Subject: Quick tool changer for our take-out robots, robot side

We build take-out robots for injection moulding machines and look after them under full-service contracts, so every repair is at our cost. Our customers lose too much time bolting grippers on and off. We need the robot-side half of a pneumatic quick tool changer, 1,000 a year. The tool-side plate will be made to the interface you define.

It carries tools of 10 kg, with their centre of mass up to 80 mm in front of the coupling face, while the robot adds up to 1 g. It must take 34.3 N m about its own axis and bring a tool back within 0.05 mm. Some cells change tools inside the moulding cycle, so count on a million couplings. A tool must not drop when the air fails, and a tool that has sat for weeks must come loose without levering.

The supply is 0.5 to 0.7 MPa, through two 4 mm tubes for locking and release. Six more circuits, on 4 x 2.5 mm tube, pass to the tool and shut themselves when no tool is on. We must be able to convert them to vacuum. Eighteen signal lines, 24 V DC and 2 A each, come on two nine-pin D-sub cable sockets with 4-40 screws.

The robot plate is flat, with four M6 threads on 49 x 19.5 mm and two 5 mm dowels 49 mm apart on its centre line. Stay within 125 mm wide and 90 mm high with all its own connectors, 45 mm thick when coupled, and 500 g. The air near the mould reaches 60 °C and carries oil mist.

Our technicians must be able to change worn parts at a bench with hand tools, and an electrical connector without opening the lock.

We aim at 250 euros a unit. We expect you to have general machining, sheet metal, printing and assembly in house, and suppliers for castings, mouldings, springs, heat treatment, plating and electronics.

# The design

**What tries to pull the tool off**

- Weight and 1 g together, both across the axis: 10 × 19.6 × 0.08 = 15.7 N m of tipping.
- In line with the axis: 10 × 19.6 = 196 N.
- Air in six 10 mm port mouths at 0.5 MPa: 6 × 78.5 × 0.5 = 236 N.
- Torque about the axis: 34.3 N m.

The lock must also hold with no air, and release at 0.5 MPa against whatever holds it shut.

**Choosing a lock that fits in 45 mm**

I allow 15 mm for the tool plate, which leaves at most 30 mm for the body.

| Lock | At the brief's limits | Verdict |
|---|---|---|
| Plain sliding cross bolt | strong, but needs clearance to enter, so the tool rattles | loses on 0.05 mm |
| Turning bayonet, R15, 5° ramps | 830 N of clamping takes about 3.6 N m with friction of 0.1 on ramps and thrust face; on a 15 mm lever at 0.5 MPa that is a 25 mm cylinder lying beside the lock | loses on room and price: a second axis and a turning ring |
| Central piston wedging balls outward | cylinder lies on the lock axis, and the wedge multiplies its force | chosen |

For parting a stuck tool, sprung plungers would push against the clamp all the time. Instead the same piston drives a second set of balls. Six 8 mm balls lie in one plane, 7 mm above the face. Three lock when the piston goes forward; the other three lift the tool when it goes back.

**Piston, spring and air**

The rod is 19 mm. A 25 mm bore would release with (25² − 19²) × π/4 × 0.5 = 104 N, less than spring and seals take. A 32 mm bore gives:

- clamping: 804 mm² × 0.5 to 0.7 MPa = 402 to 563 N
- release: 521 mm² × 0.5 to 0.7 MPa = 260 to 365 N

The lock spring has 1.8 mm wire, 5 active coils and 8.3 N/mm. It works from 21.5 to 15.5 mm, so it pushes with 71 N locked and 121 N released. With about 25 N of seal friction, release needs 146 / 521 = 0.28 MPa. At 0.5 MPa, about 115 N remain at the end of the stroke.

Wire shear runs from 500 to 853 MPa. For shot-peened wire, 1 / (176/655 + 676/1360) = 1.3 against fatigue. Unpeened it is 0.98, so peening is compulsory.

**The cam's three angles**

A 35° lead brings the lock balls out quickly. A 1 mm land parallel to the axis follows, then a 15° clamping taper. With friction of 0.1 at cam and tool seat, the clamp at 0.5 MPa is (402 + 71 − 25) / tan 20.7° × tan 39.3° ≈ 970 N. The same friction in the ball holes cuts it to (448 / tan 20.7° − 45) / (1 / tan 39.3° + 0.1) ≈ 860 N.

- In line: 236 + 196 = 432 N, less than 860 N.
- Tipping over the body's lower edge, 28.2 mm from the axis: (860 − 236) × 0.0282 = 17.6 N m. The worst load is slanted, so that it also pulls along the axis: √(15.7² + (196 × 0.0282)²) = 16.6 N m.

Without air, a heavy load can push the cam back as far as the land. There the balls still stand 1.8 mm out of the boss and have no slope to drive the cam further. The tool can then sit 0.14 mm slack, but it stays on.

A 2 mm hardened pin through the piston's head slides in the holder and keeps each track under its ball within half a degree.

**What the tool plate must provide**

- A ring of 30.1 mm bore with a 45° seat behind each lock ball, placed so that the piston stops 0.5 mm before its own stop. That is the reserve for wear.
- Three slots, 8.4 mm wide and open to the face, which let the push-off balls pass. Each ends in a 45° ramp that lifts the tool 1 mm.
- Bushes for two 8 mm pins 73.5 mm apart.

The pins take the torque, 34,300 / 73.5 = 467 N each, and half of the 196 N across the axis: 565 N at worst. Bending at the 6 mm shank is 565 × 3.5 / 21.6 = 92 MPa.

Pressed in, the pins could be changed only with a press. They slip into the body instead, at H7/h6, and an M3 screw from behind draws each onto its collar. That fit gives at most 0.012 + 0.008 = 0.020 mm of play. The screw's friction cannot hold 565 N, so I count all of it, and 0.030 mm are left for the tool's bushes.

**Six air circuits that shut themselves**

A 6.35 mm stainless ball closes on a rubber packing at a 5 mm throat, and the tool's nipple lifts it 1.5 mm. The ball cannot pass the throat, so each valve is loaded from the back and closed by a threaded plug. For vacuum, ball, spring and packing come out and the plug goes back.

The cylinder is fed through 2 mm drillings slanted by 10°. They enter beyond both ends of the piston seal's travel, so the seal never crosses a hole.

**Eighteen lines in two modules**

Each module has nine gold-plated pads, a small board and a right-angle DE-9 plug, held by two M3 screws from the front. It comes off without touching air or lock. Wiring each pad by hand would mean 18,000 wires a year; the board replaces them. Tubes and cables belong to the robot and end at the fittings and plugs.

**Materials and processes at 1,000 a year**

The price decides against a die-cast body: it would still need its bore, valve seats and threads machined, and the die would be spread over few pieces. Metal is cut from plate and bar. Only the two plastic pieces, 2,000 of each, earn a mould.

| Piece | Material | Process and what it asks |
|---|---|---|
| Body | 7075-T6 | milled, hard anodised; the bore is the seal's running face |
| Ball holder | 7075-T6 | turned, flange milled; ball holes drilled from outside, then opened from inside behind conical mouths |
| Piston with rod and cam | 16MnCr5 | turned, tracks milled, cam case hardened, ground, nickel plated |
| Lock spring | spring steel | coiled, ends ground, shot-peened |
| Locating pins | 420 stainless | turned, tapped, hardened, ground |
| Valve plugs | 6061-T6 | turned, socket broached |
| Valve springs | 304 stainless | coiled |
| Contact plate, plug housing | PBT-GF30 | injection moulded, 0.6° draft |
| Contact pads | brass C360 | turned, gold over nickel |
| Boards | FR4 | etched |

Bought: balls, O-rings, guide pin, screws, air fittings, gaskets and D-sub plugs with their posts.

**Building and repairing it**

1. Slip the locating pins into the body and tighten their screws. Load packings, balls, springs and plugs from behind.
2. Stand the holder on its boss and seat six greased balls from inside. Their holes narrow to 7.4 mm, so they cannot fall out.
3. Fit the rod seal over a sleeve, press in the guide pin with retaining compound, add the piston seal and slide the piston into the holder.
4. Lay the flange seal and lock spring in the body, press the lock unit down against 71 N and tighten four M5 screws from behind.
5. Fit the air fittings, then the two finished signal modules.

For repair the lock comes out as one unit. A slot under the flange takes a lever. A locating pin is tapped out by its loosened screw.

**Check against the brief**

Two changes called for below are missed so far: the model has no lock switch and no steel liners in the ball holes.

| Target | Verdict |
|---|---|
| 10 kg, 80 mm out, 1 g | not shown: with friction of 0.1 at cam, tool seat and ball holes, 17.6 against 16.6 N m at 0.5 MPa, if the tool plate covers the face to its lower edge; at a friction of 0.11 the sum fails, so friction is to be tested, and a higher one calls for a larger cylinder bore |
| 34.3 N m | met: 92 MPa in the pins, with the tool's weight and 1 g added; even tripled at the sharp shoulder it is under half of the roughly 600 MPa that hardened 420 bears in fatigue, and the holes' walls see about 70 MPa, where 7075 yields at about 500 |
| Return within 0.05 mm | to be tested with the tool plate; the pins' fit in the body takes up to 0.020 mm of it |
| A million couplings | spring 1.3 against fatigue; cam, ball holes, seals and the locating pins' holes in the body, where the pins can shift under load, to be tested; at 0.7 MPa each lock ball presses its aluminium hole with about 600 N, near 1 GPa of contact pressure, and 7075 starts to yield at about 0.8, so the holes need hardened steel liners, to be worked out before release |
| No drop without air | met by geometry, with up to 0.14 mm of slack when new and 0.28 mm once the wear reserve is used up; the balls have about 0.5 mm of piston travel on the land, so shocks are to be tested |
| Parts a stuck tool | to be tested: about 115 N left on the piston at 0.5 MPa, before friction at the balls |
| Release at 0.5 MPa | met for spring and seals, which need 0.28 MPa; friction of loaded balls to be tested |
| Six self-closing circuits, vacuum | layout met, leakage to be tested; conversion means unbolting the unit from the robot |
| 18 lines, 24 V, 2 A | layout met; heating to be tested |
| 125 x 90 mm | 111 x 80.6 mm over barbs and plug posts; to be checked with the lock switch in place |
| 45 mm coupled | met: 25 + 15 = 40 mm |
| Robot plate, tubes, cable screws | met: four 6.6 mm holes on 49 x 19.5 mm, two 5 mm H7 dowel holes 49 mm apart; fittings for two 4 mm and six 4 x 2.5 mm tubes; 4-40 posts |
| 500 g | about 460 g by calculation, which leaves 40 g for the lock switch and the steel liners; their weight is still to be added |
| 60 °C and oil mist | to be tested; nitrile seals and PBT are chosen for it, while the chloroprene valve packings resist oil less well and must become nitrile if they swell |
| Bench repair, separate connector | met for lock, seals, valves, locating pins and signal modules; a spare piston comes with its guide pin pressed in |
| 250 euros | not costed, which must be done before release; served by cut stock, bought standard parts and a one-piece piston |

Weak spots:

- Ball pressure on the cam is estimated at 3.1 GPa at 0.7 MPa, still to be tested; if the tracks pit, their grooves must fit the balls more closely.
- The push-off cannot be relied on to raise a 10 kg tool straight up. Tools must be released in their rack, and the buyer has yet to say whether every cell has one.
- A tool ring without slots will not go on, and a lift above 1.6 mm would jam the release.
- The contact plate has only about 1 mm beside each M3 hole, so those screws get 0.2 N m.

The gravest: no sensor reports that the lock is shut, and a looped signal pair can show only that a tool is present, so the robot could lift a tool that is not locked, and drop it. Before release the body must get a switch that senses the piston while the lock balls are on land or taper, and the robot may lift only while it and a tool-present signal are both on, since the piston also goes fully forward with no tool seated; room, weight and price are to be worked out.

design.py (build123d, millimetres) builds the pieces and their assembly, and ends with product, the parts list, where each made piece names the folder of its shop programs. Its other words: bodies: what moves as one, the first standing still; joins: how the copies of a body hold; joints: a tree, each at 0 in the pose drawn; after: joints that move first; holds_by: the pair that keeps a setting, or hand, or load; stops: copies that meet at the end of a range; followers: pushed along until they touch; springs: their two ends; cables: drawn only; order: each copy with the way it comes from, and how far; show: about six seconds of the product at work; stands: false if it is held, hung or bolted down; mounted: what a wall, door or bench holds; part_of: the larger machine; carries: the load of its use; yearly: how many are made in a year; spec: the ratings, loads, sizes and flows of such a product; aside: pushed off its place meanwhile; drives: what moves each axis; tools: tool points with their payload. Part 1 of 2:

FILE: design.py
"""Robot-side half of a 10 kg pneumatic ball-lock tool changer.

Pieces are drawn in the frame of the coupling face: X along the body, Y toward the connectors,
Z out of the face, origin on the lock axis.
"""
from math import cos, radians, sin, sqrt, tan

from build123d import *


# ---- Body
BODY_W, BODY_H, BODY_T = 90, 63, 25
AXIS_H = 28.5                                # lock axis above the lower edge
BODY_TOP = BODY_H - AXIS_H
EDGE = 0.3                                   # edge break and small lead-in
LEAD = 0.5                                   # lead-in of seats and threads
STEP_X, STEP_Y, STEP_DEPTH = 13.8, 22, 8     # seats of the signal modules
RELIEF_X, RELIEF_H, RELIEF_R = 10.7, 6.2, 2.2
POCKET_PLAY, POCKET_R = 0.1, 3.2
PRY_W, PRY_DEPTH, PRY_CHAMFER = 10, 8.5, 1   # slot for levering the lock unit out
PRY_END = -19.5                              # runs under the flange
MOUNT_X, MOUNT_Y = 24.5, 9.75                # four ISO 4762 M6 bolts to the robot
MOUNT_D, MOUNT_CB_D, MOUNT_CB_DEPTH = 6.6, 10.8, 8
KNOCK_D, KNOCK_EDGE = 2.5, 0.2               # vent and knock-out hole of each dowel
DOWEL_D, DOWEL_DEPTH = 5, 8                  # H7 for the robot's ISO 8734 dowels
DOWEL_DRILL_DEPTH, REAM_STOCK = 9, 0.2
M5, M5_PITCH, M5_CORE, M5_CLEAR = 5, 0.8, 4.2, 5.5
M3, M3_PITCH, M3_CORE, M3_CLEAR = 3, 0.5, 2.5, 3.2
DRILL_POINT = 118

# ---- Ball holder
FLANGE_W, FLANGE_H, FLANGE_T, FLANGE_D = 37, 45, 5.5, 53
FLANGE_SCREW_X, FLANGE_SCREW_Y = 13.75, 17.5
FLANGE_SCREW_L, FLANGE_SCREW_SEAT, FLANGE_CB_D = 16, -16.4, 9.5      # heads in the back, with thread locker
BOSS_D, BOSS_H, BOSS_EDGE_R = 30, 13.5, 0.6
GUIDE_D = 19
RUN_PLAY, SLIP_PLAY = 0.08, 0.05             # on diameter, before coating: the first off the shaft, the second added to the plug's key socket
SPIGOT_END = -8.5                            # pilot and piston stop
BALL_D, BALL_Z = 8, 7
BALL_HOLE_D, BALL_MOUTH_D, LIP_ANGLE = 8.1, 7.4, 14      # each hole closes in a cone, on which its ball seats all round
LIP_FOOT = BOSS_D / 2 - (BALL_HOLE_D - BALL_MOUTH_D) / 2 / tan(radians(LIP_ANGLE))
LOCK_ANGLES, PUSH_ANGLES = (90, 210, 330), (30, 150, 270)
# The boss mates with a slotted ring of bore 30.1 in the tool half. The ring has a 45 degree seat behind each lock ball.
# Its three slots, 8.4 wide out to R17.4 and open to its face, pass the push-off balls as it goes on and comes off;
# each ends in a 45 degree ramp, which the ball meets only in the last 1 mm of its travel

# ---- Cam, the nose of the piston; depths are from its end
CAM_D, CAM_L, CAM_EDGE = 18.5, 10.5, 0.1     # thinner than the rod, so that its edges clear the seal's bore
CAM_Z = BOSS_H - CAM_L                       # its root, locked
CAM_HOLE_D, CAM_HOLE_DEPTH, CAM_HOLE_EDGE, CAM_HOLE_R = 9, 8, 0.2, 0.6
NOTCH_W, NOTCH_R, NOTCH_FLOOR = 8.4, 2, 6
LEAD_ANGLE, CLAMP_ANGLE = 35, 15             # lock track: lead, land, clamping taper
LAND_R, LAND_START, LAND_END = 8.8, 5, 6     # the land holds the tool without air
TRACK_D, TAPER_L = 10, 1.8                   # land and taper are a groove that cradles the ball
TRACK_FORM = [(TRACK_D, BOSS_H), (TRACK_D, BOSS_H - LAND_END), (TRACK_D - 2 * TAPER_L * tan(radians(CLAMP_ANGLE)), BOSS_H - LAND_END - TAPER_L)]
NOTCH_DEPTH = LAND_START - (LAND_R - NOTCH_FLOOR) / tan(radians(LEAD_ANGLE))
LOBE_R, LOBE_T = 9.1, 0.3                    # crest of each lobe
PUSH_ANGLE, PUSH_FLOOR, RECESS_D = 45, 6.7, 12       # push-off ramp and round recess behind it
RAMP_FOOT = LOBE_T + (LOBE_R - PUSH_FLOOR) / tan(radians(PUSH_ANGLE))

# ---- Cylinder
BORE_D, STROKE, PISTON_T = 32, 6, 6.5        # double acting
STOP_D, STOP_H = 21.5, 1                     # hub that meets the holder and lets the release air onto the head
HEAD_Z = SPIGOT_END - STOP_H                 # front of the piston's head, locked
BORE_FLOOR = HEAD_Z - PISTON_T - STROKE
BORE_LEAD, SEAL_LEAD_ANGLE = 0.8, 30
FACE_SEAL, FACE_GROOVE_D, FACE_GROOVE_DEPTH = (33, 1.5), 36, 1.15
# The piston carries both moving seals: thin cord, greased, squeezed 11%, 25 N of friction in all
PISTON_SEAL, PISTON_GROOVE_D, ROD_SEAL, ROD_GROOVE_D = (29, 1.5), 29.32, (16, 1.5), 16.32
GROOVE_W, GROOVE_LAND = 2.2, 1.3
PISTON_SEAL_Z, ROD_SEAL_Z = HEAD_Z - GROOVE_LAND - GROOVE_W / 2, CAM_Z - GROOVE_LAND - GROOVE_W / 2
PISTON_HEEL_D, PISTON_HEEL_L = 29, 1.1       # lets the clamp air in behind the piston
ROOT_R = 0.5                                 # at the foot of the rod and of its bore
SPRING_BORE_D, SPRING_TOP, SPRING_SEAT_DEPTH = 16, -1.5, 1      # the bore ends behind the rod seal's groove
# The spring keeps the lock shut without air; it works at every stroke, so it is shot-peened, with ground ends
LOCK_SPRING = dict(wire=1.8, outer=15.5, active_coils=5, free_length=30)
LOCK_SPRING_L = SPRING_TOP - BORE_FLOOR + SPRING_SEAT_DEPTH
# A hardened ISO 8734 pin slides in the holder and keeps each track under its ball. It is pressed through the piston's head,
# flush with its back, and anaerobic retaining compound keeps the seat airtight
GUIDE_PIN_X, GUIDE_PIN_D, GUIDE_PIN_L, GUIDE_PIN_PRESS = 12.1, 2, 18, 0.01
GUIDE_HOLE_D, GUIDE_HOLE_DEPTH = 2.2, 11

# ---- Locating pins
PIN_X, PIN_D, PIN_H, PIN_LAND, PIN_TIP_R = 36.75, 8, 13, 2.5, 2.75
PIN_SEAT_D, PIN_SEAT_DEPTH = 8.6, 1
# The shank slips into the coated body, H7/h6. A screw from the back draws the pin onto its seat; loosened, it serves to tap the pin out
PIN_HOLE_D, PIN_PLAY, PIN_SHANK_L, PIN_HOLE_DEPTH = 6, 0.01, 10, 12
PIN_SCREW_L, PIN_SCREW_SEAT, PIN_TAP_DEPTH, PIN_DRILL_DEPTH = 8, -14.5, 5.5, 7

# ---- Air ports
PORTS = [(36, 14.3), (36, -12.5), (28.5, -21.3)]
BARB_Y, BARB_Z, BARB_TAP_DEPTH = (14.3, -11.7, -22.3), -9.5, 7.5      # M5 x 0.8 ports
MOUTH_D, MOUTH_DEPTH, CONE_D, THROAT_D = 10, 2, 7, 5
SEAT_Z, CHAMBER_D = -3.5, 7.3                # the chamber is also the core of the plug's thread
UNDERCUT_D, UNDERCUT_W = 8.5, 1.6            # keeps the packing on its seat
VALVE_BALL_D, VALVE_LIFT, PACKING = 6.35, 1.5, (5.5, 1.5)
VALVE_BALL_Z = SEAT_Z - sqrt(VALVE_BALL_D ** 2 - THROAT_D ** 2) / 2
PLUG_THREAD, PLUG_PITCH, PLUG_THREAD_L, PLUG_TAP_DEPTH = 8, 0.75, 8, 12.8        # plugs in the back
PLUG_HEAD_D, PLUG_HEAD_T, PLUG_CB_D, PLUG_CB_DEPTH = 10.4, 1.5, 10.6, 1.7        # the head seats below the robot face
PLUG_SEAL, PLUG_GROOVE_D, PLUG_GROOVE_W, PLUG_BORE_D = (6.5, 1.5), 6.6, 2, 9     # the seal lies in the thread's relief
PLUG_BORE_DEPTH = PLUG_CB_DEPTH + PLUG_GROOVE_W - EDGE
PLUG_HEAD_Z = -PLUG_THREAD_L - PLUG_GROOVE_W
PLUG_Z, PLUG_L = PLUG_CB_DEPTH - BODY_T - PLUG_HEAD_Z, PLUG_HEAD_T - PLUG_HEAD_Z
PLUG_NOSE_D, PLUG_NOSE_L = 4.7, VALVE_BALL_Z - VALVE_BALL_D / 2 - VALVE_LIFT - PLUG_Z     # stops the open ball
PLUG_KEY, PLUG_KEY_DEPTH, PLUG_DRILL_DEPTH = 4, 3, 4
VALVE_SPRING = dict(wire=0.5, outer=6, active_coils=4, free_length=8.5)         # 2 N on the shut ball
VALVE_SPRING_L = (VALVE_BALL_Z - PLUG_Z
                  - sqrt(VALVE_BALL_D ** 2 - (VALVE_SPRING["outer"] - 2 * VALVE_SPRING["wire"]) ** 2) / 2)
RELEASE_Z, CLAMP_Z = -6.5, -18.5             # M5 x 0.8 ports of the two push-in fittings
PORT_TAP_DEPTH, PORT_DRILL_DEPTH = 5, 6.5
FEED_D, FEED_SLANT = 2, 10                   # drillings from the ports to the cylinder
FEED_L = (BODY_TOP - PORT_TAP_DEPTH - BORE_D / 2 + 0.5) / cos(radians(FEED_SLANT))
GASKET_D, GASKET_T, FITTING_THREAD_L = 7.6, 0.5, 4       # the short stud that M5 air fittings are sold with
BARB_AF, BARB_HEX_L, BARB_L, BARB_BORE = 7, 2.5, 10, 1.8
BARB_STEM_D, BARB_CREST_D, BARB_TIP_D, BARB_PITCH = 3, 3.6, 2.7, 2.7
PUSH_IN_D, PUSH_IN_NECK_D, PUSH_IN_NECK_L, PUSH_IN_L, TUBE_D, TUBE_STOP = 8, 7.2, 3.3, 11.3, 4, 1.5
COLLAR_H, COLLAR_RING, COLLAR_NECK_D = 3.2, 0.9, 5.5
COLLAR_FOOT = [(TUBE_D, -5), (6.8, -5), (6.8, -3), (6, -3), (6, 0)]   # caught inside the fitting

# ---- Signal module; its origin lies on the step, midway between its two screws
MODULE_X, MODULE_Y = 29, 28.5
MODULE_W, MODULE_D = 30, 15
MODULE_SCREW_X, MODULE_SCREW_L, MODULE_TAP_DEPTH, MODULE_DRILL_DEPTH = 12.4, 6, 5, 6.5
M3_HEAD_D, M3_HEAD_H = 5, 2
DRAFT = 0.6
PLATE_T, PLATE_BOTTOM, PLATE_TOP, PLATE_CORNER = 5, -5.2, 11.8, 1.2
TAB_W, TAB_H = 14, 0.4
EAR_T, EAR_R = 2.8, 3.2
GATE_Y, DIMPLE_D, DIMPLE_DEPTH, GATE_D = 10.3, 2.4, 0.3, 1
PAD_PITCH, PAD_ROWS = 3.5, (5, 0)
PAD_D, PAD_HEAD_L, PAD_PROUD = 2.5, 1, 0.1
PAD_L, PAD_TAIL_D, PAD_TAIL_L = 4.5, 0.8, 1.1           # the tail is soldered into the board
PAD_WAIST_D, PAD_WAIST_L, PAD_COLLAR_D = 1.2, 0.9, 1.8  # anchor in the moulding
BOARD_Z, BOARD_T, BOARD_W, BOARD_BOTTOM, BOARD_TOP = 0.9, 0.8, 19.4, -2.2, 11.7
BOARD_PLAY, BOARD_R, BOARD_PAD_HOLE, BOARD_LEAD_HOLE = 0.2, 1, 1, 0.9
LEAD_ROOM_W, LEAD_ROOM_Y, LEAD_ROOM_Z = 15, 6.9, 3.2     # room for the soldered leads
BOARD_SCREW_X, BOARD_SCREW_Y, BOARD_SCREW_L = 7.4, 2.1, 4
HOUSING_SCREW_X, HOUSING_SCREW_Y, HOUSING_SCREW_L = 12.4, 8.9, 12
MICRO_D, MICRO_PILOT, MICRO_CLEAR, MICRO_HEAD_D, MICRO_HEAD_H = 1.6, 1.35, 1.8, 2.8, 0.5
HOUSING_SCREW_Z = BOARD_Z + BOARD_SCREW_L - HOUSING_SCREW_L
HOUSING_CB_D, HOUSING_CB_DEPTH = 3.2, HOUSING_SCREW_Z + MODULE_D - PLATE_T
HOUSING_BOTTOM, HOUSING_TOP, HOUSING_FLOOR, HOUSING_HEEL = 6.3, 16.8, 1, 0.6
HOUSING_ROOM_W, HOUSING_ROOM_D, HOUSING_ROOM_R = 19.8, 11.2, 1
CORING_D, CORING_Y, CORING_DEPTH = 2.6, 4.3, 3.6                     # even out the end walls

# ---- DE-9 plug to IEC 60807-3, shell size E, with 4-40 UNC posts
DSUB_Z = PLATE_T - MODULE_D / 2
DSUB_FLANGE_W, DSUB_FLANGE_D, DSUB_FLANGE_T, DSUB_FLANGE_R, DSUB_HOLE_D = 30.8, 12.5, 0.8, 1, 3.05
DSUB_SHELL, DSUB_REAR = (17.7, 9.2, 2.6), (19.3, 10.7, 3)      # width, depth, corner radius
DSUB_SHELL_H, DSUB_REAR_H, DSUB_WALL = 6, 4, 0.4
DENT_PITCH, DENT_Z, DENT_R, DENT_DEPTH = 3.75, 3.6, 1.15, 0.25
DSUB_PITCH, DSUB_ROW, DSUB_PIN_D, DSUB_PIN_L, DSUB_LEAD_D = 2.77, 2.84, 1, 5.2, 0.6
LEAD_ROWS, LEAD_END = (10.4, 7.86), 2.6      # the bent leads meet the board 2.54 apart
POST_X, POST_AF, POST_H, POST_THREAD_L = 12.5, 4.5, 6, 7
UNC4, UNC4_PITCH, UNC4_CORE, POST_TAP_DEPTH, POST_NUT_DEPTH = 2.84, 0.635, 2.25, 6.9, 4.5
POST_DRILL_DEPTH = HOUSING_TOP - HOUSING_SCREW_Y         # runs out into the screw hole below it

# ---- Patterns
SIDES = (1, -1)
PORT_SPOTS = [(s * x, y) for s in SIDES for x, y in PORTS]
MOUNT_SPOTS = [(s * MOUNT_X, t * s * MOUNT_Y) for s in SIDES for t in SIDES]
FLANGE_SPOTS = [(s * FLANGE_SCREW_X, t * s * FLANGE_SCREW_Y) for s in SIDES for t in SIDES]
DOWEL_SPOTS = [(s * MOUNT_X, 0) for s in SIDES]
PIN_SPOTS = [(s * PIN_X, 0) for s in SIDES]
EAR_SPOTS = [(s * MODULE_SCREW_X, 0) for s in SIDES]
MODULE_SCREW_SPOTS = [(s * MODULE_X + x, MODULE_Y) for s in SIDES for x, _ in EAR_SPOTS]
BOARD_SCREW_SPOTS = [(s * BOARD_SCREW_X, BOARD_SCREW_Y) for s in SIDES]
HOUSING_SCREW_SPOTS = [(s * HOUSING_SCREW_X, HOUSING_SCREW_Y) for s in SIDES]
POST_SPOTS = [(s * POST_X, 0) for s in SIDES]
CONTACTS = [(2 - k, 0) for k in range(5)] + [(1.5 - k, 1) for k in range(4)]      # contacts 1 to 9: column, row
PAD_SPOTS = [(c * PAD_PITCH, PAD_ROWS[r]) for c, r in CONTACTS]
DSUB_PIN_SPOTS = [(c * DSUB_PITCH, (r - 0.5) * DSUB_ROW) for c, r in CONTACTS]
LEAD_SPOTS = [(c * DSUB_PITCH, LEAD_ROWS[r]) for c, r in CONTACTS]

# ---- Ball centres off the axis. On release the lock balls leave their lands at 1.5 mm of stroke and are inside the boss at 5.3.
# The push-off balls start at 2.1 and meet the tool at 3.5, when the lock balls have already given it 0.7 mm of slack.
BALL_LOCKED = LAND_R + (BOSS_H - BALL_Z - LAND_END) * tan(radians(CLAMP_ANGLE)) + BALL_D / 2 / cos(radians(CLAMP_ANGLE))
BALL_RELEASED = LAND_R + (BOSS_H - BALL_Z - STROKE - LAND_START) * tan(radians(LEAD_ANGLE)) + BALL_D / 2 / cos(radians(LEAD_ANGLE))
BALL_ON_LAND = LAND_R + BALL_D / 2
LEAD_START = STROKE - (BALL_ON_LAND - BALL_RELEASED) / tan(radians(LEAD_ANGLE))       # the stroke at which a ball's paths on land and lead cross
BALL_SUNK = PUSH_FLOOR + BALL_D / 2
BALL_ON_LIP = LIP_FOOT + (BALL_HOLE_D / 2 - BALL_D / 2 / cos(radians(LIP_ANGLE))) / tan(radians(LIP_ANGLE))

UP = (Align.CENTER, Align.CENTER, Align.MIN)
DOWN = (Align.CENTER, Align.CENTER, Align.MAX)


def half_section(*corners):
    """The sketch of a round piece or hole, from (diameter, z) corners, to revolve about Z."""
    return Face(Wire.make_polygon([(d / 2, 0, z) for d, z in corners]))


def hole_form(*corners):
    """A stepped hole along Z, from (diameter, z) corners."""
    return Solid.revolve(half_section((0, corners[0][1]), *corners, *([(0, corners[-1][1])] if corners[-1][0] else [])), 360, Axis.Z)


def point(d):
    """The length of a twist drill's point."""
    return d / 2 / tan(radians(DRILL_POINT / 2))


def tapped_hole(d, core, tap_depth, drill_depth):
    """A blind tapped hole from z = 0 down, with its lead-in and drill point."""
    return hole_form((d + 2 * EDGE, 0), (d, -EDGE), (d, -tap_depth), (core, -tap_depth), (core, -drill_depth), (0, -drill_depth - point(core)))


def barb_place(side, y):
    return Location((side * BODY_W / 2, y, BARB_Z), (0, side * 90, 0))


def push_in_place(z):
    return Location((0, BODY_TOP, z), (-90, 0, 0))


def make_body():
    with BuildPart() as body:
        with BuildSketch():
            with Locations((0, BODY_H / 2 - AXIS_H)):
                Rectangle(BODY_W, BODY_H)
        extrude(amount=-BODY_T)
        chamfer(body.edges(), EDGE)

        # Steps for the signal modules, each with a relief in its corner
        with BuildSketch():
            with Locations((STEP_X, STEP_Y)):
                Rectangle(BODY_W / 2, BODY_H / 2, align=Align.MIN)
            with Locations((RELIEF_X, STEP_Y)):
                RectangleRounded(BODY_W / 2, RELIEF_H, RELIEF_R, align=Align.MIN)
            mirror(about=Plane.YZ)
        extrude(amount=STEP_DEPTH, dir=(0, 0, -1), mode=Mode.SUBTRACT)

        # Pocket for the holder's flange, open to the steps
        with BuildSketch():
            RectangleRounded(FLANGE_W + 2 * POCKET_PLAY, FLANGE_H + 2 * POCKET_PLAY, POCKET_R)
            opening = FLANGE_W / 2 + POCKET_PLAY - RELIEF_X
            with Locations([(s * (RELIEF_X + opening / 2), STEP_Y) for s in SIDES]):
                Rectangle(opening, RELIEF_H)
        extrude(amount=-FLANGE_T, mode=Mode.SUBTRACT)

        # Pry slot
        with BuildSketch():
            with Locations((0, PRY_END)):
                RectangleRounded(PRY_W, AXIS_H, POCKET_R, align=(Align.CENTER, Align.MAX))
            with Locations((0, -AXIS_H)):
                Trapezoid(PRY_W + 2 * PRY_CHAMFER, PRY_CHAMFER, 45, align=(Align.CENTER, Align.MIN))
        extrude(amount=-PRY_DEPTH, mode=Mode.SUBTRACT)

        # Cylinder, with the face seal's recess and the spring's seat
        mouth = -FLANGE_T - FACE_GROOVE_DEPTH
        add(hole_form((FACE_GROOVE_D, -FLANGE_T), (FACE_GROOVE_D, mouth), (BORE_D + 2 * BORE_LEAD * tan(radians(SEAL_LEAD_ANGLE)), mouth),
                      (BORE_D, mouth - BORE_LEAD), (BORE_D, BORE_FLOOR), (SPRING_BORE_D, BORE_FLOOR),
                      (SPRING_BORE_D, BORE_FLOOR - SPRING_SEAT_DEPTH)), mode=Mode.SUBTRACT)

        # Air ports: mouth, throat, valve chamber, plug thread and seal bore
        tapped, bored, sunk = PLUG_TAP_DEPTH - BODY_T, PLUG_BORE_DEPTH - BODY_T, PLUG_CB_DEPTH - BODY_T
        with Locations(PORT_SPOTS):
            add(hole_form((MOUTH_D + 2 * LEAD, 0), (MOUTH_D, -LEAD), (MOUTH_D, -MOUTH_DEPTH), (CONE_D, -MOUTH_DEPTH),
                          (THROAT_D, -MOUTH_DEPTH - (CONE_D - THROAT_D) / 2), (THROAT_D, SEAT_Z), (UNDERCUT_D, SEAT_Z),
                          (UNDERCUT_D, SEAT_Z - UNDERCUT_W), (CHAMBER_D, SEAT_Z - UNDERCUT_W), (CHAMBER_D, tapped),
                          (PLUG_THREAD, tapped), (PLUG_THREAD, bored + EDGE), (PLUG_THREAD + 2 * EDGE, bored), (PLUG_BORE_D, bored),
                          (PLUG_BORE_D, sunk + EDGE), (PLUG_BORE_D + 2 * EDGE, sunk), (PLUG_CB_D, sunk), (PLUG_CB_D, -BODY_T)), mode=Mode.SUBTRACT)

        # Mounting bolts, dowels and locating pins
        with Locations(MOUNT_SPOTS):
            CounterBoreHole(MOUNT_D / 2, MOUNT_CB_D / 2, MOUNT_CB_DEPTH)
        with Locations(DOWEL_SPOTS):
            drilled = DOWEL_D - REAM_STOCK
            add(hole_form((KNOCK_D + 2 * KNOCK_EDGE, 0), (KNOCK_D, -KNOCK_EDGE),
                          (KNOCK_D, DOWEL_DRILL_DEPTH + point(drilled - KNOCK_D) - BODY_T), (drilled, DOWEL_DRILL_DEPTH - BODY_T),
                          (drilled, DOWEL_DEPTH - BODY_T), (DOWEL_D, DOWEL_DEPTH - BODY_T), (DOWEL_D, EDGE - BODY_T),
                          (DOWEL_D + 2 * EDGE, -BODY_T)), mode=Mode.SUBTRACT)
        with Locations(PIN_SPOTS):
            add(hole_form((PIN_SEAT_D, 0), (PIN_SEAT_D, -PIN_SEAT_DEPTH), (PIN_HOLE_D + 2 * EDGE, -PIN_SEAT_DEPTH),
                          (PIN_HOLE_D, -PIN_SEAT_DEPTH - EDGE), (PIN_HOLE_D, -PIN_HOLE_DEPTH), (M3_CLEAR, -PIN_HOLE_DEPTH),
                          (M3_CLEAR, PIN_SCREW_SEAT), (PIN_HOLE_D, PIN_SCREW_SEAT), (PIN_HOLE_D, -BODY_T)), mode=Mode.SUBTRACT)

        # Screws of the holder, from the back, and of the modules
        with Locations([Location((x, y, -BODY_T), (180, 0, 0)) for x, y in FLANGE_SPOTS]):
            CounterBoreHole(M5_CLEAR / 2, FLANGE_CB_D / 2, BODY_T + FLANGE_SCREW_SEAT)
        with Locations([(x, y, -STEP_DEPTH) for x, y in MODULE_SCREW_SPOTS]):
            add(tapped_hole(M3, M3_CORE, MODULE_TAP_DEPTH, MODULE_DRILL_DEPTH), mode=Mode.SUBTRACT)

        # Cross drillings from the barbs to the valve chambers
        for (x, _), y in zip(PORTS, BARB_Y):
            with Locations([barb_place(s, y) for s in SIDES]):
                add(tapped_hole(M5, M5_CORE, BARB_TAP_DEPTH, BODY_W / 2 - x), mode=Mode.SUBTRACT)

        # Release and clamp ports, with their slanted feeds
        with Locations([push_in_place(z) for z in (RELEASE_Z, CLAMP_Z)]):
            add(tapped_hole(M5, M5_CORE, PORT_TAP_DEPTH, PORT_DRILL_DEPTH), mode=Mode.SUBTRACT)
            with Locations(Location((0, 0, -PORT_TAP_DEPTH), (FEED_SLANT, 0, 0))):
                Cylinder(FEED_D / 2, FEED_L, align=DOWN, mode=Mode.SUBTRACT)
    return body.part


def make_ball_holder():
    spigot = BORE_D - RUN_PLAY
    with BuildPart() as holder:
        revolve(half_section((0, BOSS_H), (BOSS_D, BOSS_H), (BOSS_D, 0), (FLANGE_D, 0), (FLANGE_D, -FLANGE_T), (spigot, -FLANGE_T),
                             (spigot, SPIGOT_END + EDGE), (spigot - 2 * EDGE, SPIGOT_END), (0, SPIGOT_END)), Axis.Z)
        fillet(holder.edges().filter_by(GeomType.CIRCLE).sort_by(Axis.Z)[-1], BOSS_EDGE_R)
        Box(FLANGE_W, FLANGE_H, 4 * BOSS_H, mode=Mode.INTERSECT)
        chamfer(holder.edges().filter_by(GeomType.LINE).filter_by_position(Axis.Z, -FLANGE_T - 0.01, 0.01 - FLANGE_T), EDGE)

        # Guide bore, with a lead-in for the rod seal
        add(hole_form((GUIDE_D + 2 * EDGE, BOSS_H), (GUIDE_D, BOSS_H - EDGE), (GUIDE_D, SPIGOT_END + BORE_LEAD),
                      (GUIDE_D + 2 * BORE_LEAD * tan(radians(SEAL_LEAD_ANGLE)), SPIGOT_END)), mode=Mode.SUBTRACT)

        # Ball holes; their conical mouths keep the balls in
        with Locations([Rot(Z=a) * Location((0, 0, BALL_Z), (0, 90, 0)) for a in LOCK_ANGLES + PUSH_ANGLES]):
            add(hole_form((BALL_MOUTH_D - 2 * tan(radians(LIP_ANGLE)), BOSS_D / 2 + 1), (BALL_HOLE_D, LIP_FOOT), (BALL_HOLE_D, BALL_D)),
                mode=Mode.SUBTRACT)

        # Blind hole for the piston's guide pin
        with Locations(Location((GUIDE_PIN_X, 0, SPIGOT_END), (180, 0, 0))):
            add(hole_form((GUIDE_HOLE_D + 2 * EDGE, 0), (GUIDE_HOLE_D, -EDGE), (GUIDE_HOLE_D, -GUIDE_HOLE_DEPTH),
                          (0, -GUIDE_HOLE_DEPTH - point(GUIDE_HOLE_D))), mode=Mode.SUBTRACT)

        with Locations(FLANGE_SPOTS):
            CounterSinkHole(M5 / 2, M5 / 2 + LEAD, counter_sink_angle=90)
    return holder.part


def seal_groove(d, root_d, z):
    """The (diameter, z) corners of an O-ring's groove about z, front to back."""
    front, back = z + GROOVE_W / 2, z - GROOVE_W / 2
    return [(d, front), (root_d, front), (root_d, back), (d, back)]


def make_piston():
    """Head, hollow rod and cam in one piece, where it stands when locked. Forward, the cam wedges three balls out to lock;
    drawn back, it lets them in, and its lobes then drive out the other three, which lift the tool off."""
    rod, head, back = GUIDE_D - RUN_PLAY, BORE_D - RUN_PLAY, HEAD_Z - PISTON_T
    with BuildPart() as piston:
        # Cam; behind it the rod, its stop hub and the head, with a groove for each seal
        revolve(half_section((0, BOSS_H), (CAM_D - 2 * CAM_EDGE, BOSS_H), (CAM_D, BOSS_H - CAM_EDGE), (CAM_D, CAM_Z), (rod, CAM_Z - LEAD),
                             *seal_groove(rod, ROD_GROOVE_D, ROD_SEAL_Z), (rod, SPIGOT_END), (STOP_D, SPIGOT_END), (STOP_D, HEAD_Z),
                             (head - 2 * EDGE, HEAD_Z), (head, HEAD_Z - EDGE), *seal_groove(head, PISTON_GROOVE_D, PISTON_SEAL_Z),
                             (head, back + PISTON_HEEL_L + EDGE), (head - 2 * EDGE, back + PISTON_HEEL_L),
                             (PISTON_HEEL_D, back + PISTON_HEEL_L), (PISTON_HEEL_D, back), (0, back)), Axis.Z)
        add(hole_form((CAM_HOLE_D + 2 * CAM_HOLE_EDGE, BOSS_H), (CAM_HOLE_D, BOSS_H - CAM_HOLE_EDGE), (CAM_HOLE_D, BOSS_H - CAM_HOLE_DEPTH)),
            mode=Mode.SUBTRACT)

        # Spring bore
        add(hole_form((SPRING_BORE_D, SPRING_TOP), (SPRING_BORE_D, back + LEAD), (SPRING_BORE_D + 2 * LEAD, back)), mode=Mode.SUBTRACT)
        for z, radius in ((BOSS_H - CAM_HOLE_DEPTH, CAM_HOLE_R), (SPRING_TOP, ROOT_R), (SPIGOT_END, ROOT_R)):
            fillet(piston.edges().filter_by(GeomType.CIRCLE).filter_by_position(Axis.Z, z - 0.01, z + 0.01).sort_by(SortBy.RADIUS)[0], radius)

        for a in LOCK_ANGLES:
            # Lock track: a notch in the end, whose floor runs straight and then climbs as the lead
            with BuildSketch(Plane.XY.offset(BOSS_H - NOTCH_DEPTH).rotated((0, 0, a))) as notch:
                with Locations((NOTCH_FLOOR, 0)):
                    RectangleRounded(NOTCH_W, NOTCH_W, NOTCH_R, align=(Align.MIN, Align.CENTER))
            extrude(amount=NOTCH_DEPTH, mode=Mode.SUBTRACT)
            slope = Vector(sin(radians(LEAD_ANGLE)), 0, -cos(radians(LEAD_ANGLE))).rotate(Axis.Z, a)
            extrude(notch.sketch, amount=CAM_L, dir=slope, mode=Mode.SUBTRACT)

        # Its land and clamping taper
        with PolarLocations(LAND_R + TRACK_D / 2, len(LOCK_ANGLES), LOCK_ANGLES[0]):
            add(hole_form(*TRACK_FORM), mode=Mode.SUBTRACT)

        # Push-off tracks: the crest of each lobe; behind it the ramp and the recess
        with PolarLocations(PUSH_FLOOR + RECESS_D / 2, len(PUSH_ANGLES), PUSH_ANGLES[0]):
            add(hole_form((RECESS_D - 2 * RAMP_FOOT * tan(radians(PUSH_ANGLE)), BOSS_H), (RECESS_D, BOSS_H - RAMP_FOOT), (RECESS_D, CAM_Z)),
                mode=Mode.SUBTRACT)
        with BuildSketch(Plane.XY.offset(BOSS_H)):
            with PolarLocations(LOBE_R, len(PUSH_ANGLES), PUSH_ANGLES[0]):
                Rectangle(BALL_D, BALL_D, align=(Align.MIN, Align.CENTER))
        extrude(amount=-RAMP_FOOT, mode=Mode.SUBTRACT)

        # Seat of the guide pin, reamed through the head from its back
        seat = GUIDE_PIN_D - GUIDE_PIN_PRESS
        with Locations((GUIDE_PIN_X, 0)):
            add(hole_form((seat + 2 * EDGE, back), (seat, back + EDGE), (seat, HEAD_Z)), mode=Mode.SUBTRACT)
    return piston.part


def pin_nose():
    """(diameter, z) where the pin's taper runs into its round tip."""
    centre = Vector(0, PIN_H - PIN_TIP_R)
    reach = Vector(PIN_D / 2, PIN_LAND) - centre
    along, across = PIN_TIP_R ** 2 / reach.length ** 2, PIN_TIP_R * sqrt(reach.length ** 2 - PIN_TIP_R ** 2) / reach.length ** 2
    touch = centre + reach * along + Vector(-reach.Y, reach.X) * across
    return 2 * touch.X, touch.Y


def make_locating_pin():
    shank, end = (PIN_HOLE_D - PIN_PLAY) / 2, -PIN_SEAT_DEPTH - PIN_SHANK_L
    nose_d, nose_z = pin_nose()
    with BuildPart() as pin:
        with BuildSketch(Plane.XZ):
            with BuildLine():
                Polyline((0, PIN_H), (0, end), (shank - EDGE, end), (shank, end + 2 * LEAD), (shank, -PIN_SEAT_DEPTH),
                         (PIN_D / 2, -PIN_SEAT_DEPTH), (PIN_D / 2, PIN_LAND), (nose_d / 2, nose_z))
                RadiusArc((nose_d / 2, nose_z), (0, PIN_H), -PIN_TIP_R)
            make_face()
        revolve(axis=Axis.Z)

        # Thread for the screw from the back
        with Locations(Location((0, 0, end), (180, 0, 0))):
            add(tapped_hole(M3, M3_CORE, PIN_TAP_DEPTH, PIN_DRILL_DEPTH), mode=Mode.SUBTRACT)
    return pin.part


def make_valve_plug():
    """Closes a valve chamber; the origin is the middle of the spring's seat"""
    with BuildPart() as plug:
        revolve(half_section((0, PLUG_NOSE_L), (PLUG_NOSE_D - 2 * LEAD, PLUG_NOSE_L), (PLUG_NOSE_D, PLUG_NOSE_L - LEAD), (PLUG_NOSE_D, 0),
                             (PLUG_THREAD - 2 * LEAD, 0), (PLUG_THREAD, -LEAD), (PLUG_THREAD, EDGE - PLUG_THREAD_L),
                             (PLUG_THREAD - 2 * EDGE, -PLUG_THREAD_L), (PLUG_GROOVE_D, -PLUG_THREAD_L), (PLUG_GROOVE_D, PLUG_HEAD_Z),
                             (PLUG_HEAD_D, PLUG_HEAD_Z), (PLUG_HEAD_D, -PLUG_L), (0, -PLUG_L)), Axis.Z)

        # Hexagon socket, with chip room below it
        back = Plane((0, 0, -PLUG_L), x_dir=(1, 0, 0), z_dir=(0, 0, -1))
        with Locations(back):
            add(hole_form((PLUG_KEY + 2 * LEAD, 0), (PLUG_KEY, -LEAD), (PLUG_KEY, -PLUG_DRILL_DEPTH),
                          (0, -PLUG_DRILL_DEPTH - point(PLUG_KEY))), mode=Mode.SUBTRACT)
        with BuildSketch(back):
            RegularPolygon((PLUG_KEY + SLIP_PLAY) / 2, 6, major_radius=False)
        extrude(amount=-PLUG_KEY_DEPTH, mode=Mode.SUBTRACT)
    return plug.part


def coil_spring(sizes, length):
    """The sleeve that the fitted coils fill"""
    with BuildPart() as spring:
        Cylinder(sizes["outer"] / 2, length, align=UP)
        Hole(sizes["outer"] / 2 - sizes["wire"])
    return spring.part


def make_lock_spring():
    return coil_spring(LOCK_SPRING, LOCK_SPRING_L)


def make_valve_spring():
    return coil_spring(VALVE_SPRING, VALVE_SPRING_L)


def plate_recess():
    """The room in the contact plate's back for the board and its soldered leads"""
    with BuildPart(mode=Mode.PRIVATE) as recess:
        for width, bottom, depth in ((BOARD_W + 2 * BOARD_PLAY, BOARD_BOTTOM - BOARD_PLAY, BOARD_Z + BOARD_T),
                                     (LEAD_ROOM_W, LEAD_ROOM_Y, LEAD_ROOM_Z)):
            with BuildSketch():
                with Locations((0, bottom)):
                    RectangleRounded(width, PLATE_TOP + 2 * BOARD_R - bottom, BOARD_R, align=(Align.CENTER, Align.MIN))
            extrude(amount=depth, taper=DRAFT)
    return recess.part


def make_contact_plate():
    """Moulded round its nine pads."""
    pad = make_contact_pad()
    with BuildPart() as plate:
        with BuildSketch() as outline:
            with Locations((0, PLATE_BOTTOM)):
                Rectangle(MODULE_W, PLATE_TOP - PLATE_BOTTOM, align=(Align.CENTER, Align.MIN))
            chamfer(outline.vertices().group_by(Axis.Y)[0], PLATE_CORNER)
            with Locations((0, PLATE_BOTTOM)):
                Rectangle(TAB_W, 2 * TAB_H)
        extrude(amount=PLATE_T, taper=DRAFT)

        # Sunk ears for the two M3 screws
        with BuildSketch(Plane.XY.offset(EAR_T)):
            with Locations([(x + s * EAR_R, y) for s, (x, y) in zip(SIDES, EAR_SPOTS)]):
                SlotCenterToCenter(2 * EAR_R, 2 * EAR_R)
        extrude(amount=PLATE_T, mode=Mode.SUBTRACT)
        with Locations(EAR_SPOTS):
            Hole(M3_CLEAR / 2)

        add(plate_recess(), mode=Mode.SUBTRACT)
        with Locations([(x, y, PLATE_T + PAD_PROUD) for x, y in PAD_SPOTS]):
            add(pad, mode=Mode.SUBTRACT)
        with Locations(BOARD_SCREW_SPOTS + HOUSING_SCREW_SPOTS):
            Hole(MICRO_PILOT / 2)

        # Dimple round the pin gate
        with BuildSketch(Plane.XY.offset(PLATE_T)):
            with Locations((0, GATE_Y)):
                Circle(DIMPLE_D / 2)
                Circle(GATE_D / 2, mode=Mode.SUBTRACT)
        extrude(amount=-DIMPLE_DEPTH, mode=Mode.SUBTRACT)
    return plate.part


def housing_room():
    """The room in the plug housing for the plug's body and leads, and the coring beside it"""
    with BuildPart(mode=Mode.PRIVATE) as room:
        with BuildSketch():
            RectangleRounded(HOUSING_ROOM_W, HOUSING_ROOM_D, HOUSING_ROOM_R)
        extrude(amount=HOUSING_BOTTOM + HOUSING_FLOOR - HOUSING_TOP, taper=DRAFT)
        with BuildSketch():
            with GridLocations(2 * POST_X, 2 * CORING_Y, 2, 2):
                Circle(CORING_D / 2)
        extrude(amount=-CORING_DEPTH, taper=DRAFT)
    return room.part


def housing_screw_holes():
    """The two drafted, counterbored holes through the plug housing from its back"""
    with BuildPart(mode=Mode.PRIVATE) as holes:
        for d, start in ((MICRO_CLEAR, DSUB_Z - 1), (HOUSING_CB_D, MODULE_D / 2 - HOUSING_CB_DEPTH)):
            with BuildSketch(Plane.XZ.offset(-start)):
                with Locations([(x, y - HOUSING_TOP) for x, y in HOUSING_SCREW_SPOTS]):
                    Circle(d / 2)
            extrude(amount=start - MODULE_D, taper=-DRAFT)
    return holes.part


def make_plug_housing():
    """Its origin is the middle of the face that carries the plug; Z is up and the contact plate lies toward -Y."""
    height = HOUSING_TOP - HOUSING_BOTTOM
    with BuildPart() as housing:
        with BuildSketch():
            Rectangle(MODULE_W, MODULE_D)
        extrude(amount=-height, taper=DRAFT)
        chamfer(housing.edges().group_by(Axis.Z)[0].sort_by(Axis.Y)[-1], HOUSING_HEEL)

        # Rebate for the contact plate
        with BuildSketch(Plane.XY.offset(PLATE_TOP - HOUSING_TOP)):
            with Locations((0, DSUB_Z)):
                Rectangle(2 * MODULE_W, MODULE_D, align=(Align.CENTER, Align.MAX))
        extrude(amount=-height, taper=-DRAFT, mode=Mode.SUBTRACT)

        add(housing_room(), mode=Mode.SUBTRACT)
        with Locations(POST_SPOTS):
            add(tapped_hole(UNC4, UNC4_CORE, POST_TAP_DEPTH, POST_DRILL_DEPTH), mode=Mode.SUBTRACT)
        add(housing_screw_holes(), mode=Mode.SUBTRACT)
    return housing.part


def make_contact_pad():
    """Its origin is the middle of the contact face."""
    waist_end, collar_end = -PAD_HEAD_L - PAD_WAIST_L, PAD_TAIL_L - PAD_L
    with BuildPart() as pad:
        revolve(half_section((0, 0), (PAD_D, 0), (PAD_D, -PAD_HEAD_L), (PAD_WAIST_D, -PAD_HEAD_L), (PAD_WAIST_D, waist_end),
                             (PAD_COLLAR_D, waist_end), (PAD_COLLAR_D, collar_end), (PAD_TAIL_D, collar_end), (PAD_TAIL_D, -PAD_L),
                             (0, -PAD_L)), Axis.Z)
    return pad.part


def make_signal_board():
    with BuildPart() as board:
        with BuildSketch():
            with Locations((0, BOARD_BOTTOM)):
                RectangleRounded(BOARD_W, BOARD_TOP - BOARD_BOTTOM, BOARD_R, align=(Align.CENTER, Align.MIN))
            for spots, d in ((PAD_SPOTS, BOARD_PAD_HOLE), (LEAD_SPOTS, BOARD_LEAD_HOLE), (BOARD_SCREW_SPOTS, MICRO_CLEAR)):
                with Locations(spots):
                    Circle(d / 2, mode=Mode.SUBTRACT)
        extrude(amount=BOARD_T)
    return board.part


# ---- Bought parts

def d_outline(sizes, inset=0):
    """The D of a D-sub shell, wide side toward -Y, with sides at 10 degrees."""
    width, depth, radius = sizes[0] - 2 * inset, sizes[1] - 2 * inset, sizes[2] - inset
    with BuildSketch() as outline:
        Trapezoid(width + 2 * radius * (1 / tan(radians(40)) - 1), depth, 80)
        fillet(outline.vertices(), radius)
    return outline.sketch


def dsub_insulator():
    with BuildPart(mode=Mode.PRIVATE) as insulator:
        extrude(d_outline(DSUB_SHELL, DSUB_WALL), -DSUB_REAR_H)
        extrude(d_outline(DSUB_REAR, DSUB_WALL), DSUB_WALL - DSUB_REAR_H)
    return insulator.part


def make_dsub_shell():
    with BuildPart() as shell:
        with BuildSketch():
            RectangleRounded(DSUB_FLANGE_W, DSUB_FLANGE_D, DSUB_FLANGE_R)
            with Locations(POST_SPOTS):
                Circle(DSUB_HOLE_D / 2, mode=Mode.SUBTRACT)
        extrude(amount=DSUB_FLANGE_T)
        extrude(d_outline(DSUB_SHELL), DSUB_FLANGE_T + DSUB_SHELL_H)
        root = shell.faces().filter_by(Axis.Z).sort_by(Axis.Z)[1].inner_wires().sort_by(SortBy.LENGTH)[-1]
        fillet(root.edges(), DSUB_WALL)
        extrude(d_outline(DSUB_REAR), -DSUB_REAR_H)
        extrude(d_outline(DSUB_SHELL, DSUB_WALL), DSUB_FLANGE_T + DSUB_SHELL_H, mode=Mode.SUBTRACT)
        add(dsub_insulator(), mode=Mode.SUBTRACT)

        # Grounding dents
        with Locations([(k * DENT_PITCH, DENT_DEPTH - DENT_R - DSUB_SHELL[1] / 2, DENT_Z) for k in (-1, 0, 1)]):
            Sphere(DENT_R, mode=Mode.SUBTRACT)
    return shell.part


def make_dsub_insert():
    with BuildPart() as insert:
        add(dsub_insulator())
        with Locations(DSUB_PIN_SPOTS):
            Hole(DSUB_PIN_D / 2)
    return insert.part


def make_dsub_pin(row):
    """A pin of the front or rear row, with its lead bent toward the board."""
    bend, reach = LEAD_ROWS[row] - HOUSING_TOP, DSUB_Z - LEAD_END - (row - 0.5) * DSUB_ROW
    with BuildPart() as pin:
        revolve(half_section((0, DSUB_PIN_L), (DSUB_PIN_D / 2, DSUB_PIN_L), (DSUB_PIN_D, DSUB_PIN_L - LEAD), (DSUB_PIN_D, -DSUB_REAR_H),
                             (0, -DSUB_REAR_H)), Axis.Z)
        with BuildLine():
            FilletPolyline((0, 0, -DSUB_REAR_H), (0, 0, bend), (0, reach, bend), radius=1.5 * DSUB_LEAD_D)
        with BuildSketch(Plane.XY.offset(-DSUB_REAR_H)):
            Circle(DSUB_LEAD_D / 2)
        sweep()
    return pin.part


def hexagon_blank(across_flats, height):
    """The half section that chamfers the upper corners of a hexagon."""
    return half_section((0, 0), (1.2 * across_flats, 0), (1.2 * across_flats, height - 0.07 * across_flats), (0.96 * across_flats, height), (0, height))


def make_hex_post():
    with BuildPart() as post:
        with BuildSketch():
            RegularPolygon(POST_AF / 2, 6, major_radius=False)
        extrude(amount=POST_H)
        revolve(hexagon_blank(POST_AF, POST_H), Axis.Z, mode=Mode.INTERSECT)
        Cylinder(UNC4 / 2, POST_THREAD_L, align=DOWN)
        with Locations((0, 0, POST_H)):
            Hole(UNC4 / 2, POST_NUT_DEPTH)
    return post.part


def make_barb():
    with BuildPart() as barb:
        with BuildSketch():
            RegularPolygon(BARB_AF / 2, 6, major_radius=False)
        extrude(amount=BARB_HEX_L)
        revolve(hexagon_blank(BARB_AF, BARB_HEX_L), Axis.Z, mode=Mode.INTERSECT)
        first, second = BARB_L - 2 * BARB_PITCH, BARB_L - BARB_PITCH
        revolve(half_section((0, -FITTING_THREAD_L), (M5 - 2 * LEAD, -FITTING_THREAD_L), (M5, LEAD - FITTING_THREAD_L), (M5, 0),
                             (BARB_STEM_D, 0), (BARB_STEM_D, first), (BARB_CREST_D, first), (BARB_CREST_D, first + LEAD),
                             (BARB_STEM_D, second), (BARB_CREST_D, second), (BARB_CREST_D, second + LEAD), (BARB_TIP_D, BARB_L),
                             (0, BARB_L)), Axis.Z)
        Hole(BARB_BORE / 2)
    return barb.part


def make_push_in_fitting():
    with BuildPart() as fitting:
        revolve(half_section((0, -FITTING_THREAD_L), (M5 - 2 * LEAD, -FITTING_THREAD_L), (M5, LEAD - FITTING_THREAD_L), (M5, 0),
                             (PUSH_IN_NECK_D, 0), (PUSH_IN_NECK_D, PUSH_IN_NECK_L - EDGE), (PUSH_IN_D, PUSH_IN_NECK_L),
                             (PUSH_IN_D, PUSH_IN_L), *[(d, PUSH_IN_L + z) for d, z in COLLAR_FOOT[::-1]], (TUBE_D, TUBE_STOP),
                             (0, TUBE_STOP)), Axis.Z)
        with BuildSketch():
            RegularPolygon(1, 6, major_radius=False)      # the air passes through its 2 mm key socket
        extrude(amount=FITTING_THREAD_L, both=True, mode=Mode.SUBTRACT)
    return fitting.part


def make_release_collar():
    """Guide ring and release button of a push-in fitting; the origin is on the fitting's rim."""
    with BuildPart() as collar:
        revolve(half_section(*COLLAR_FOOT, (PUSH_IN_D, 0), (PUSH_IN_D, COLLAR_RING), (COLLAR_NECK_D, COLLAR_RING),
                             (COLLAR_NECK_D, COLLAR_H / 2), (PUSH_IN_D, COLLAR_H / 2), (PUSH_IN_D, COLLAR_H - EDGE),
                             (PUSH_IN_D - 2 * EDGE, COLLAR_H), (TUBE_D + 2 * EDGE, COLLAR_H), (TUBE_D, COLLAR_H - EDGE)), Axis.Z)
    return collar.part


def make_gasket():
    with BuildPart() as gasket:
        Cylinder(GASKET_D / 2, GASKET_T, align=UP)
        Hole(M5 / 2)
    return gasket.part


def make_cap_screw(length):
    """ISO 4762 M5, with the slightly cupped end of a rolled thread."""
    head_d, head_h, key, key_depth, tip = 8.5, 5, 4, 2.75, 0.45
    with BuildPart() as screw:
        revolve(half_section((0, EDGE - length), (M5 - 2 * tip, -length), (M5, tip - length), (M5, 0), (head_d, 0), (head_d, head_h - tip),
                             (head_d - 2 * tip, head_h), (0, head_h)), Axis.Z)
        with BuildSketch(Plane.XY.offset(head_h)):
            RegularPolygon(key / 2, 6, major_radius=False)
        extrude(amount=-key_depth, mode=Mode.SUBTRACT)
    return screw.part


def make_pan_screw(d, length, head_d, head_h):
    """Pan head with a cross recess."""
    with BuildPart() as screw:
        Cylinder(head_d / 2, head_h, align=UP)
        fillet(screw.edges().sort_by(Axis.Z)[-1], 0.55 * head_h)
        Cylinder(d / 2, length, align=DOWN)
        chamfer(screw.edges().sort_by(Axis.Z)[0], 0.1 * d)
        for plane in (Plane.XZ, Plane.YZ):
            with BuildSketch(plane):
                Polygon((-0.2 * d, 0.35 * head_h), (0.2 * d, 0.35 * head_h), (0.55 * d, head_h), (-0.55 * d, head_h), align=None)
            extrude(amount=0.13 * d, both=True, mode=Mode.SUBTRACT)
    return screw.part


def make_guide_pin():
    with BuildPart() as pin:
        Cylinder(GUIDE_PIN_D / 2, GUIDE_PIN_L, align=UP)
        chamfer(pin.edges().filter_by(GeomType.CIRCLE), 0.1 * GUIDE_PIN_D)
    return pin.part


def make_ball(d):
    with BuildPart() as ball:
        Sphere(d / 2)
    return ball.part


def make_o_ring(bore, cord):
    with BuildPart() as ring:
        Torus((bore + cord) / 2, cord / 2)
    return ring.part


# ---- Places. The unit stands on its lower edge, coupling face toward -y.
FACE = Location((0, 0, AXIS_H), (90, 0, 0))
OUT, BACK, ABOVE = [0, -1, 0], [0, 1, 0], [0, 0, 1]
VALVES = [FACE * Pos(x, y) for x, y in PORT_SPOTS]
BARBS = [FACE * barb_place(s, y) for s in SIDES for y in BARB_Y]
PUSH_INS = [FACE * push_in_place(z) for z in (RELEASE_Z, CLAMP_Z)]
MODULES = [FACE * Pos(s * MODULE_X, MODULE_Y, -STEP_DEPTH) for s in SIDES]
DSUBS = [m * Location((0, HOUSING_TOP, DSUB_Z), (-90, 0, 0)) for m in MODULES]
FLIP = Rot(X=180)
PUSH_BALLS_AT = (BALL_SUNK, BALL_SUNK, BALL_ON_LIP)


def at(x, y, z):
    """A point of the face's frame in the product's."""
    return [x, -z, AXIS_H + y]


def radial(angle, length=1):
    return [length * cos(radians(angle)), 0, length * sin(radians(angle))]


def ball_place(angle, radius):
    return FACE * Rot(Z=angle) * Pos(radius, 0, BALL_Z)

if __name__ == "__main__":
    pin, plug, valve_spring, barb, gasket = make_locating_pin(), make_valve_plug(), make_valve_spring(), make_barb(), make_gasket()
    ball, valve_ball, packing, plug_seal = make_ball(BALL_D), make_ball(VALVE_BALL_D), make_o_ring(*PACKING), make_o_ring(*PLUG_SEAL)
    fitting, collar, flange_screw = make_push_in_fitting(), make_release_collar(), make_cap_screw(FLANGE_SCREW_L)
    plate, housing, pad, board = make_contact_plate(), make_plug_housing(), make_contact_pad(), make_signal_board()
    dsub_shell, dsub_insert, post = make_dsub_shell(), make_dsub_insert(), make_hex_post()
    front_pin, rear_pin = make_dsub_pin(0), make_dsub_pin(1)
    module_screw = make_pan_screw(M3, MODULE_SCREW_L, M3_HEAD_D, M3_HEAD_H)
    pin_screw = make_pan_screw(M3, PIN_SCREW_L, M3_HEAD_D, M3_HEAD_H)
    board_screw = make_pan_screw(MICRO_D, BOARD_SCREW_L, MICRO_HEAD_D, MICRO_HEAD_H)
    housing_screw = make_pan_screw(MICRO_D, HOUSING_SCREW_L, MICRO_HEAD_D, MICRO_HEAD_H)
    assembly = Compound(children=[
        FACE * make_body(),  # Body-1
        FACE * make_ball_holder(),  # Ball holder-1
        *[FACE * Pos(x, y, FLANGE_SCREW_SEAT) * FLIP * flange_screw for x, y in FLANGE_SPOTS],  # Holder screw
        FACE * Pos(Z=-FLANGE_T - FACE_GROOVE_DEPTH / 2) * make_o_ring(*FACE_SEAL),  # Holder seal-1
        FACE * Pos(Z=ROD_SEAL_Z) * make_o_ring(*ROD_SEAL),  # Rod seal-1
        FACE * make_piston(),  # Piston-1
        FACE * Pos(Z=PISTON_SEAL_Z) * make_o_ring(*PISTON_SEAL),  # Piston seal-1
        FACE * Pos(GUIDE_PIN_X, 0, HEAD_Z - PISTON_T) * make_guide_pin(),  # Guide pin-1
        FACE * Pos(Z=SPRING_TOP - LOCK_SPRING_L) * make_lock_spring(),  # Lock spring-1
        *[ball_place(a, BALL_LOCKED) * ball for a in LOCK_ANGLES],  # Lock ball
        *[ball_place(a, r) * ball for a, r in zip(PUSH_ANGLES, PUSH_BALLS_AT)],  # Push-off ball
        *[FACE * Pos(x, y) * pin for x, y in PIN_SPOTS],  # Locating pin
        *[FACE * Pos(x, y, PIN_SCREW_SEAT) * FLIP * pin_screw for x, y in PIN_SPOTS],  # Pin screw
        *[v * Pos(Z=SEAT_Z - PACKING[1] / 2) * packing for v in VALVES],  # Valve packing
        *[v * Pos(Z=VALVE_BALL_Z) * valve_ball for v in VALVES],  # Valve ball
        *[v * Pos(Z=PLUG_Z) * valve_spring for v in VALVES],  # Valve spring
        *[v * Pos(Z=PLUG_Z) * plug for v in VALVES],  # Valve plug
        *[v * Pos(Z=PLUG_Z + PLUG_HEAD_Z + PLUG_GROOVE_W / 2) * plug_seal for v in VALVES],  # Plug seal
        *[p * gasket for p in BARBS + PUSH_INS],  # Fitting gasket
        *[p * Pos(Z=GASKET_T) * barb for p in BARBS],  # Barb
        *[p * Pos(Z=GASKET_T) * fitting for p in PUSH_INS],  # Push-in fitting
        *[p * Pos(Z=GASKET_T + PUSH_IN_L) * collar for p in PUSH_INS],  # Release collar
        *[m * plate for m in MODULES],  # Contact plate
        *[m * Pos(x, y, PLATE_T + PAD_PROUD) * pad for m in MODULES for x, y in PAD_SPOTS],  # Contact pad
        *[m * Pos(Z=BOARD_Z) * board for m in MODULES],  # Signal board
        *[m * Pos(x, y, BOARD_Z) * FLIP * board_screw for m in MODULES for x, y in BOARD_SCREW_SPOTS],  # Board screw
        *[m * Pos(x, y, HOUSING_SCREW_Z) * FLIP * housing_screw for m in MODULES for x, y in HOUSING_SCREW_SPOTS],  # Housing screw
        *[m * Pos(x, y, EAR_T) * module_screw for m in MODULES for x, y in EAR_SPOTS],  # Module screw
        *[d * housing for d in DSUBS],  # Plug housing
        *[d * dsub_shell for d in DSUBS],  # D-sub shell
        *[d * dsub_insert for d in DSUBS],  # D-sub insert
        *[d * Pos(x, y) * front_pin for d in DSUBS for x, y in DSUB_PIN_SPOTS[:5]],  # D-sub front pin
        *[d * Pos(x, y) * rear_pin for d in DSUBS for x, y in DSUB_PIN_SPOTS[5:]],  # D-sub rear pin
        *[d * Pos(x, y, DSUB_FLANGE_T) * post for d in DSUBS for x, y in POST_SPOTS],  # Hex post
    ])


def copies(name, count, group=1):
    """The names of the group-th set of count copies."""
    return [f"{name}-{(group - 1) * count + k + 1}" for k in range(count)]


def dsub_pins(n):
    return copies("D-sub front pin", 5, n) + copies("D-sub rear pin", 4, n)


def thread(male, d, pitch, start, end):
    return {"male": male, "d": d, "pitch": pitch, "from": list(start), "to": list(end)}


def o_ring(size, compound):
    """The parts list's line for a ring of this (bore, cord)."""
    return {"bought": "ORING {:g}x{:g}".format(*size), "material": f"rubber {compound}"}


def lock_move(stroke, ball, seconds):
    """The piston goes to a stroke, and the two lower lock balls to the radius that the cam gives them there."""
    return {"move": {"piston": stroke, "lock ball 2": ball - BALL_LOCKED, "lock ball 3": ball - BALL_LOCKED}, "seconds": seconds, "steady": True}


def module_steps(n):
    """The order in which signal module n is built."""
    return [
        # The pads are laid in the mould and the plate is moulded round them, not pushed on
        {"group": f"contacts {n}", "steps": [{"put": copies("Contact pad", 9, n)}, {"put": [f"Contact plate-{n}"], "from": OUT, "travel": 10}]},
        {"group": f"module {n}", "steps": [
            {"put": [f"Plug housing-{n}"]},
            {"put": [f"D-sub shell-{n}", f"D-sub insert-{n}", *dsub_pins(n)], "from": ABOVE, "travel": 15},
            {"put": copies("Hex post", 2, n), "from": ABOVE, "travel": 15},
            {"put": [f"Signal board-{n}"], "from": OUT, "travel": 10},
            {"put": [f"@contacts {n}"], "from": OUT, "travel": 10},
            {"put": copies("Housing screw", 2, n), "from": BACK, "travel": 20},
            {"put": copies("Board screw", 2, n), "from": BACK, "travel": 20}]},
        {"put": [f"@module {n}"], "from": OUT, "travel": 40},
        {"put": copies("Module screw", 2, n), "from": OUT, "travel": 30}]      # to 0.2 N m, with a thread locker that suits plastics, as the posts


SIX = range(1, 7)
# Each ball of the lock: body, copy, angle, centre as drawn, centre when fully in
BALLS = ([(f"lock ball {n}", f"Lock ball-{n}", a, BALL_LOCKED, BALL_RELEASED) for n, a in enumerate(LOCK_ANGLES, 1)]
         + [(f"push-off ball {n}", f"Push-off ball-{n}", a, r, BALL_SUNK) for n, (a, r) in enumerate(zip(PUSH_ANGLES, PUSH_BALLS_AT), 1)])
OLIVE = "#989074 anodised aluminium"
DSUB = "D-sub DE-9 male plug, right-angle leads, 5 A"
PUSH_IN = "push-in fitting M5 for 4 mm tube, hexagon socket"
FITTING_THREAD = [thread(True, M5, M5_PITCH, (0, 0, 0), (0, 0, -FITTING_THREAD_L))]

product = {
    "name": "Pneumatic tool changer, 10 kg, robot side",
    "yearly": 1000,
    "pieces": {
        "Body": {"folder": "body", "material": "aluminium 7075-T6", "finish": OLIVE,
                 "threads": [thread(False, PLUG_THREAD, PLUG_PITCH, (x, y, PLUG_BORE_DEPTH - BODY_T), (x, y, PLUG_TAP_DEPTH - BODY_T))
                             for x, y in PORT_SPOTS]},
        "Ball holder": {"folder": "ball_holder", "material": "aluminium 7075-T6", "finish": "#a2966f anodised aluminium"},
        "Piston": {"folder": "piston", "material": "case-hardening steel 16MnCr5", "finish": "nickel"},
        "Lock spring": {"folder": "lock_spring", "material": "spring steel", "finish": "blackened steel"},
        "Locating pin": {"folder": "locating_pin", "material": "stainless steel 420", "finish": "stainless steel"},
        "Valve plug": {"folder": "valve_plug", "material": "aluminium 6061-T6", "finish": "anodised aluminium",
                       "threads": [thread(True, PLUG_THREAD, PLUG_PITCH, (0, 0, 0), (0, 0, -PLUG_THREAD_L))]},
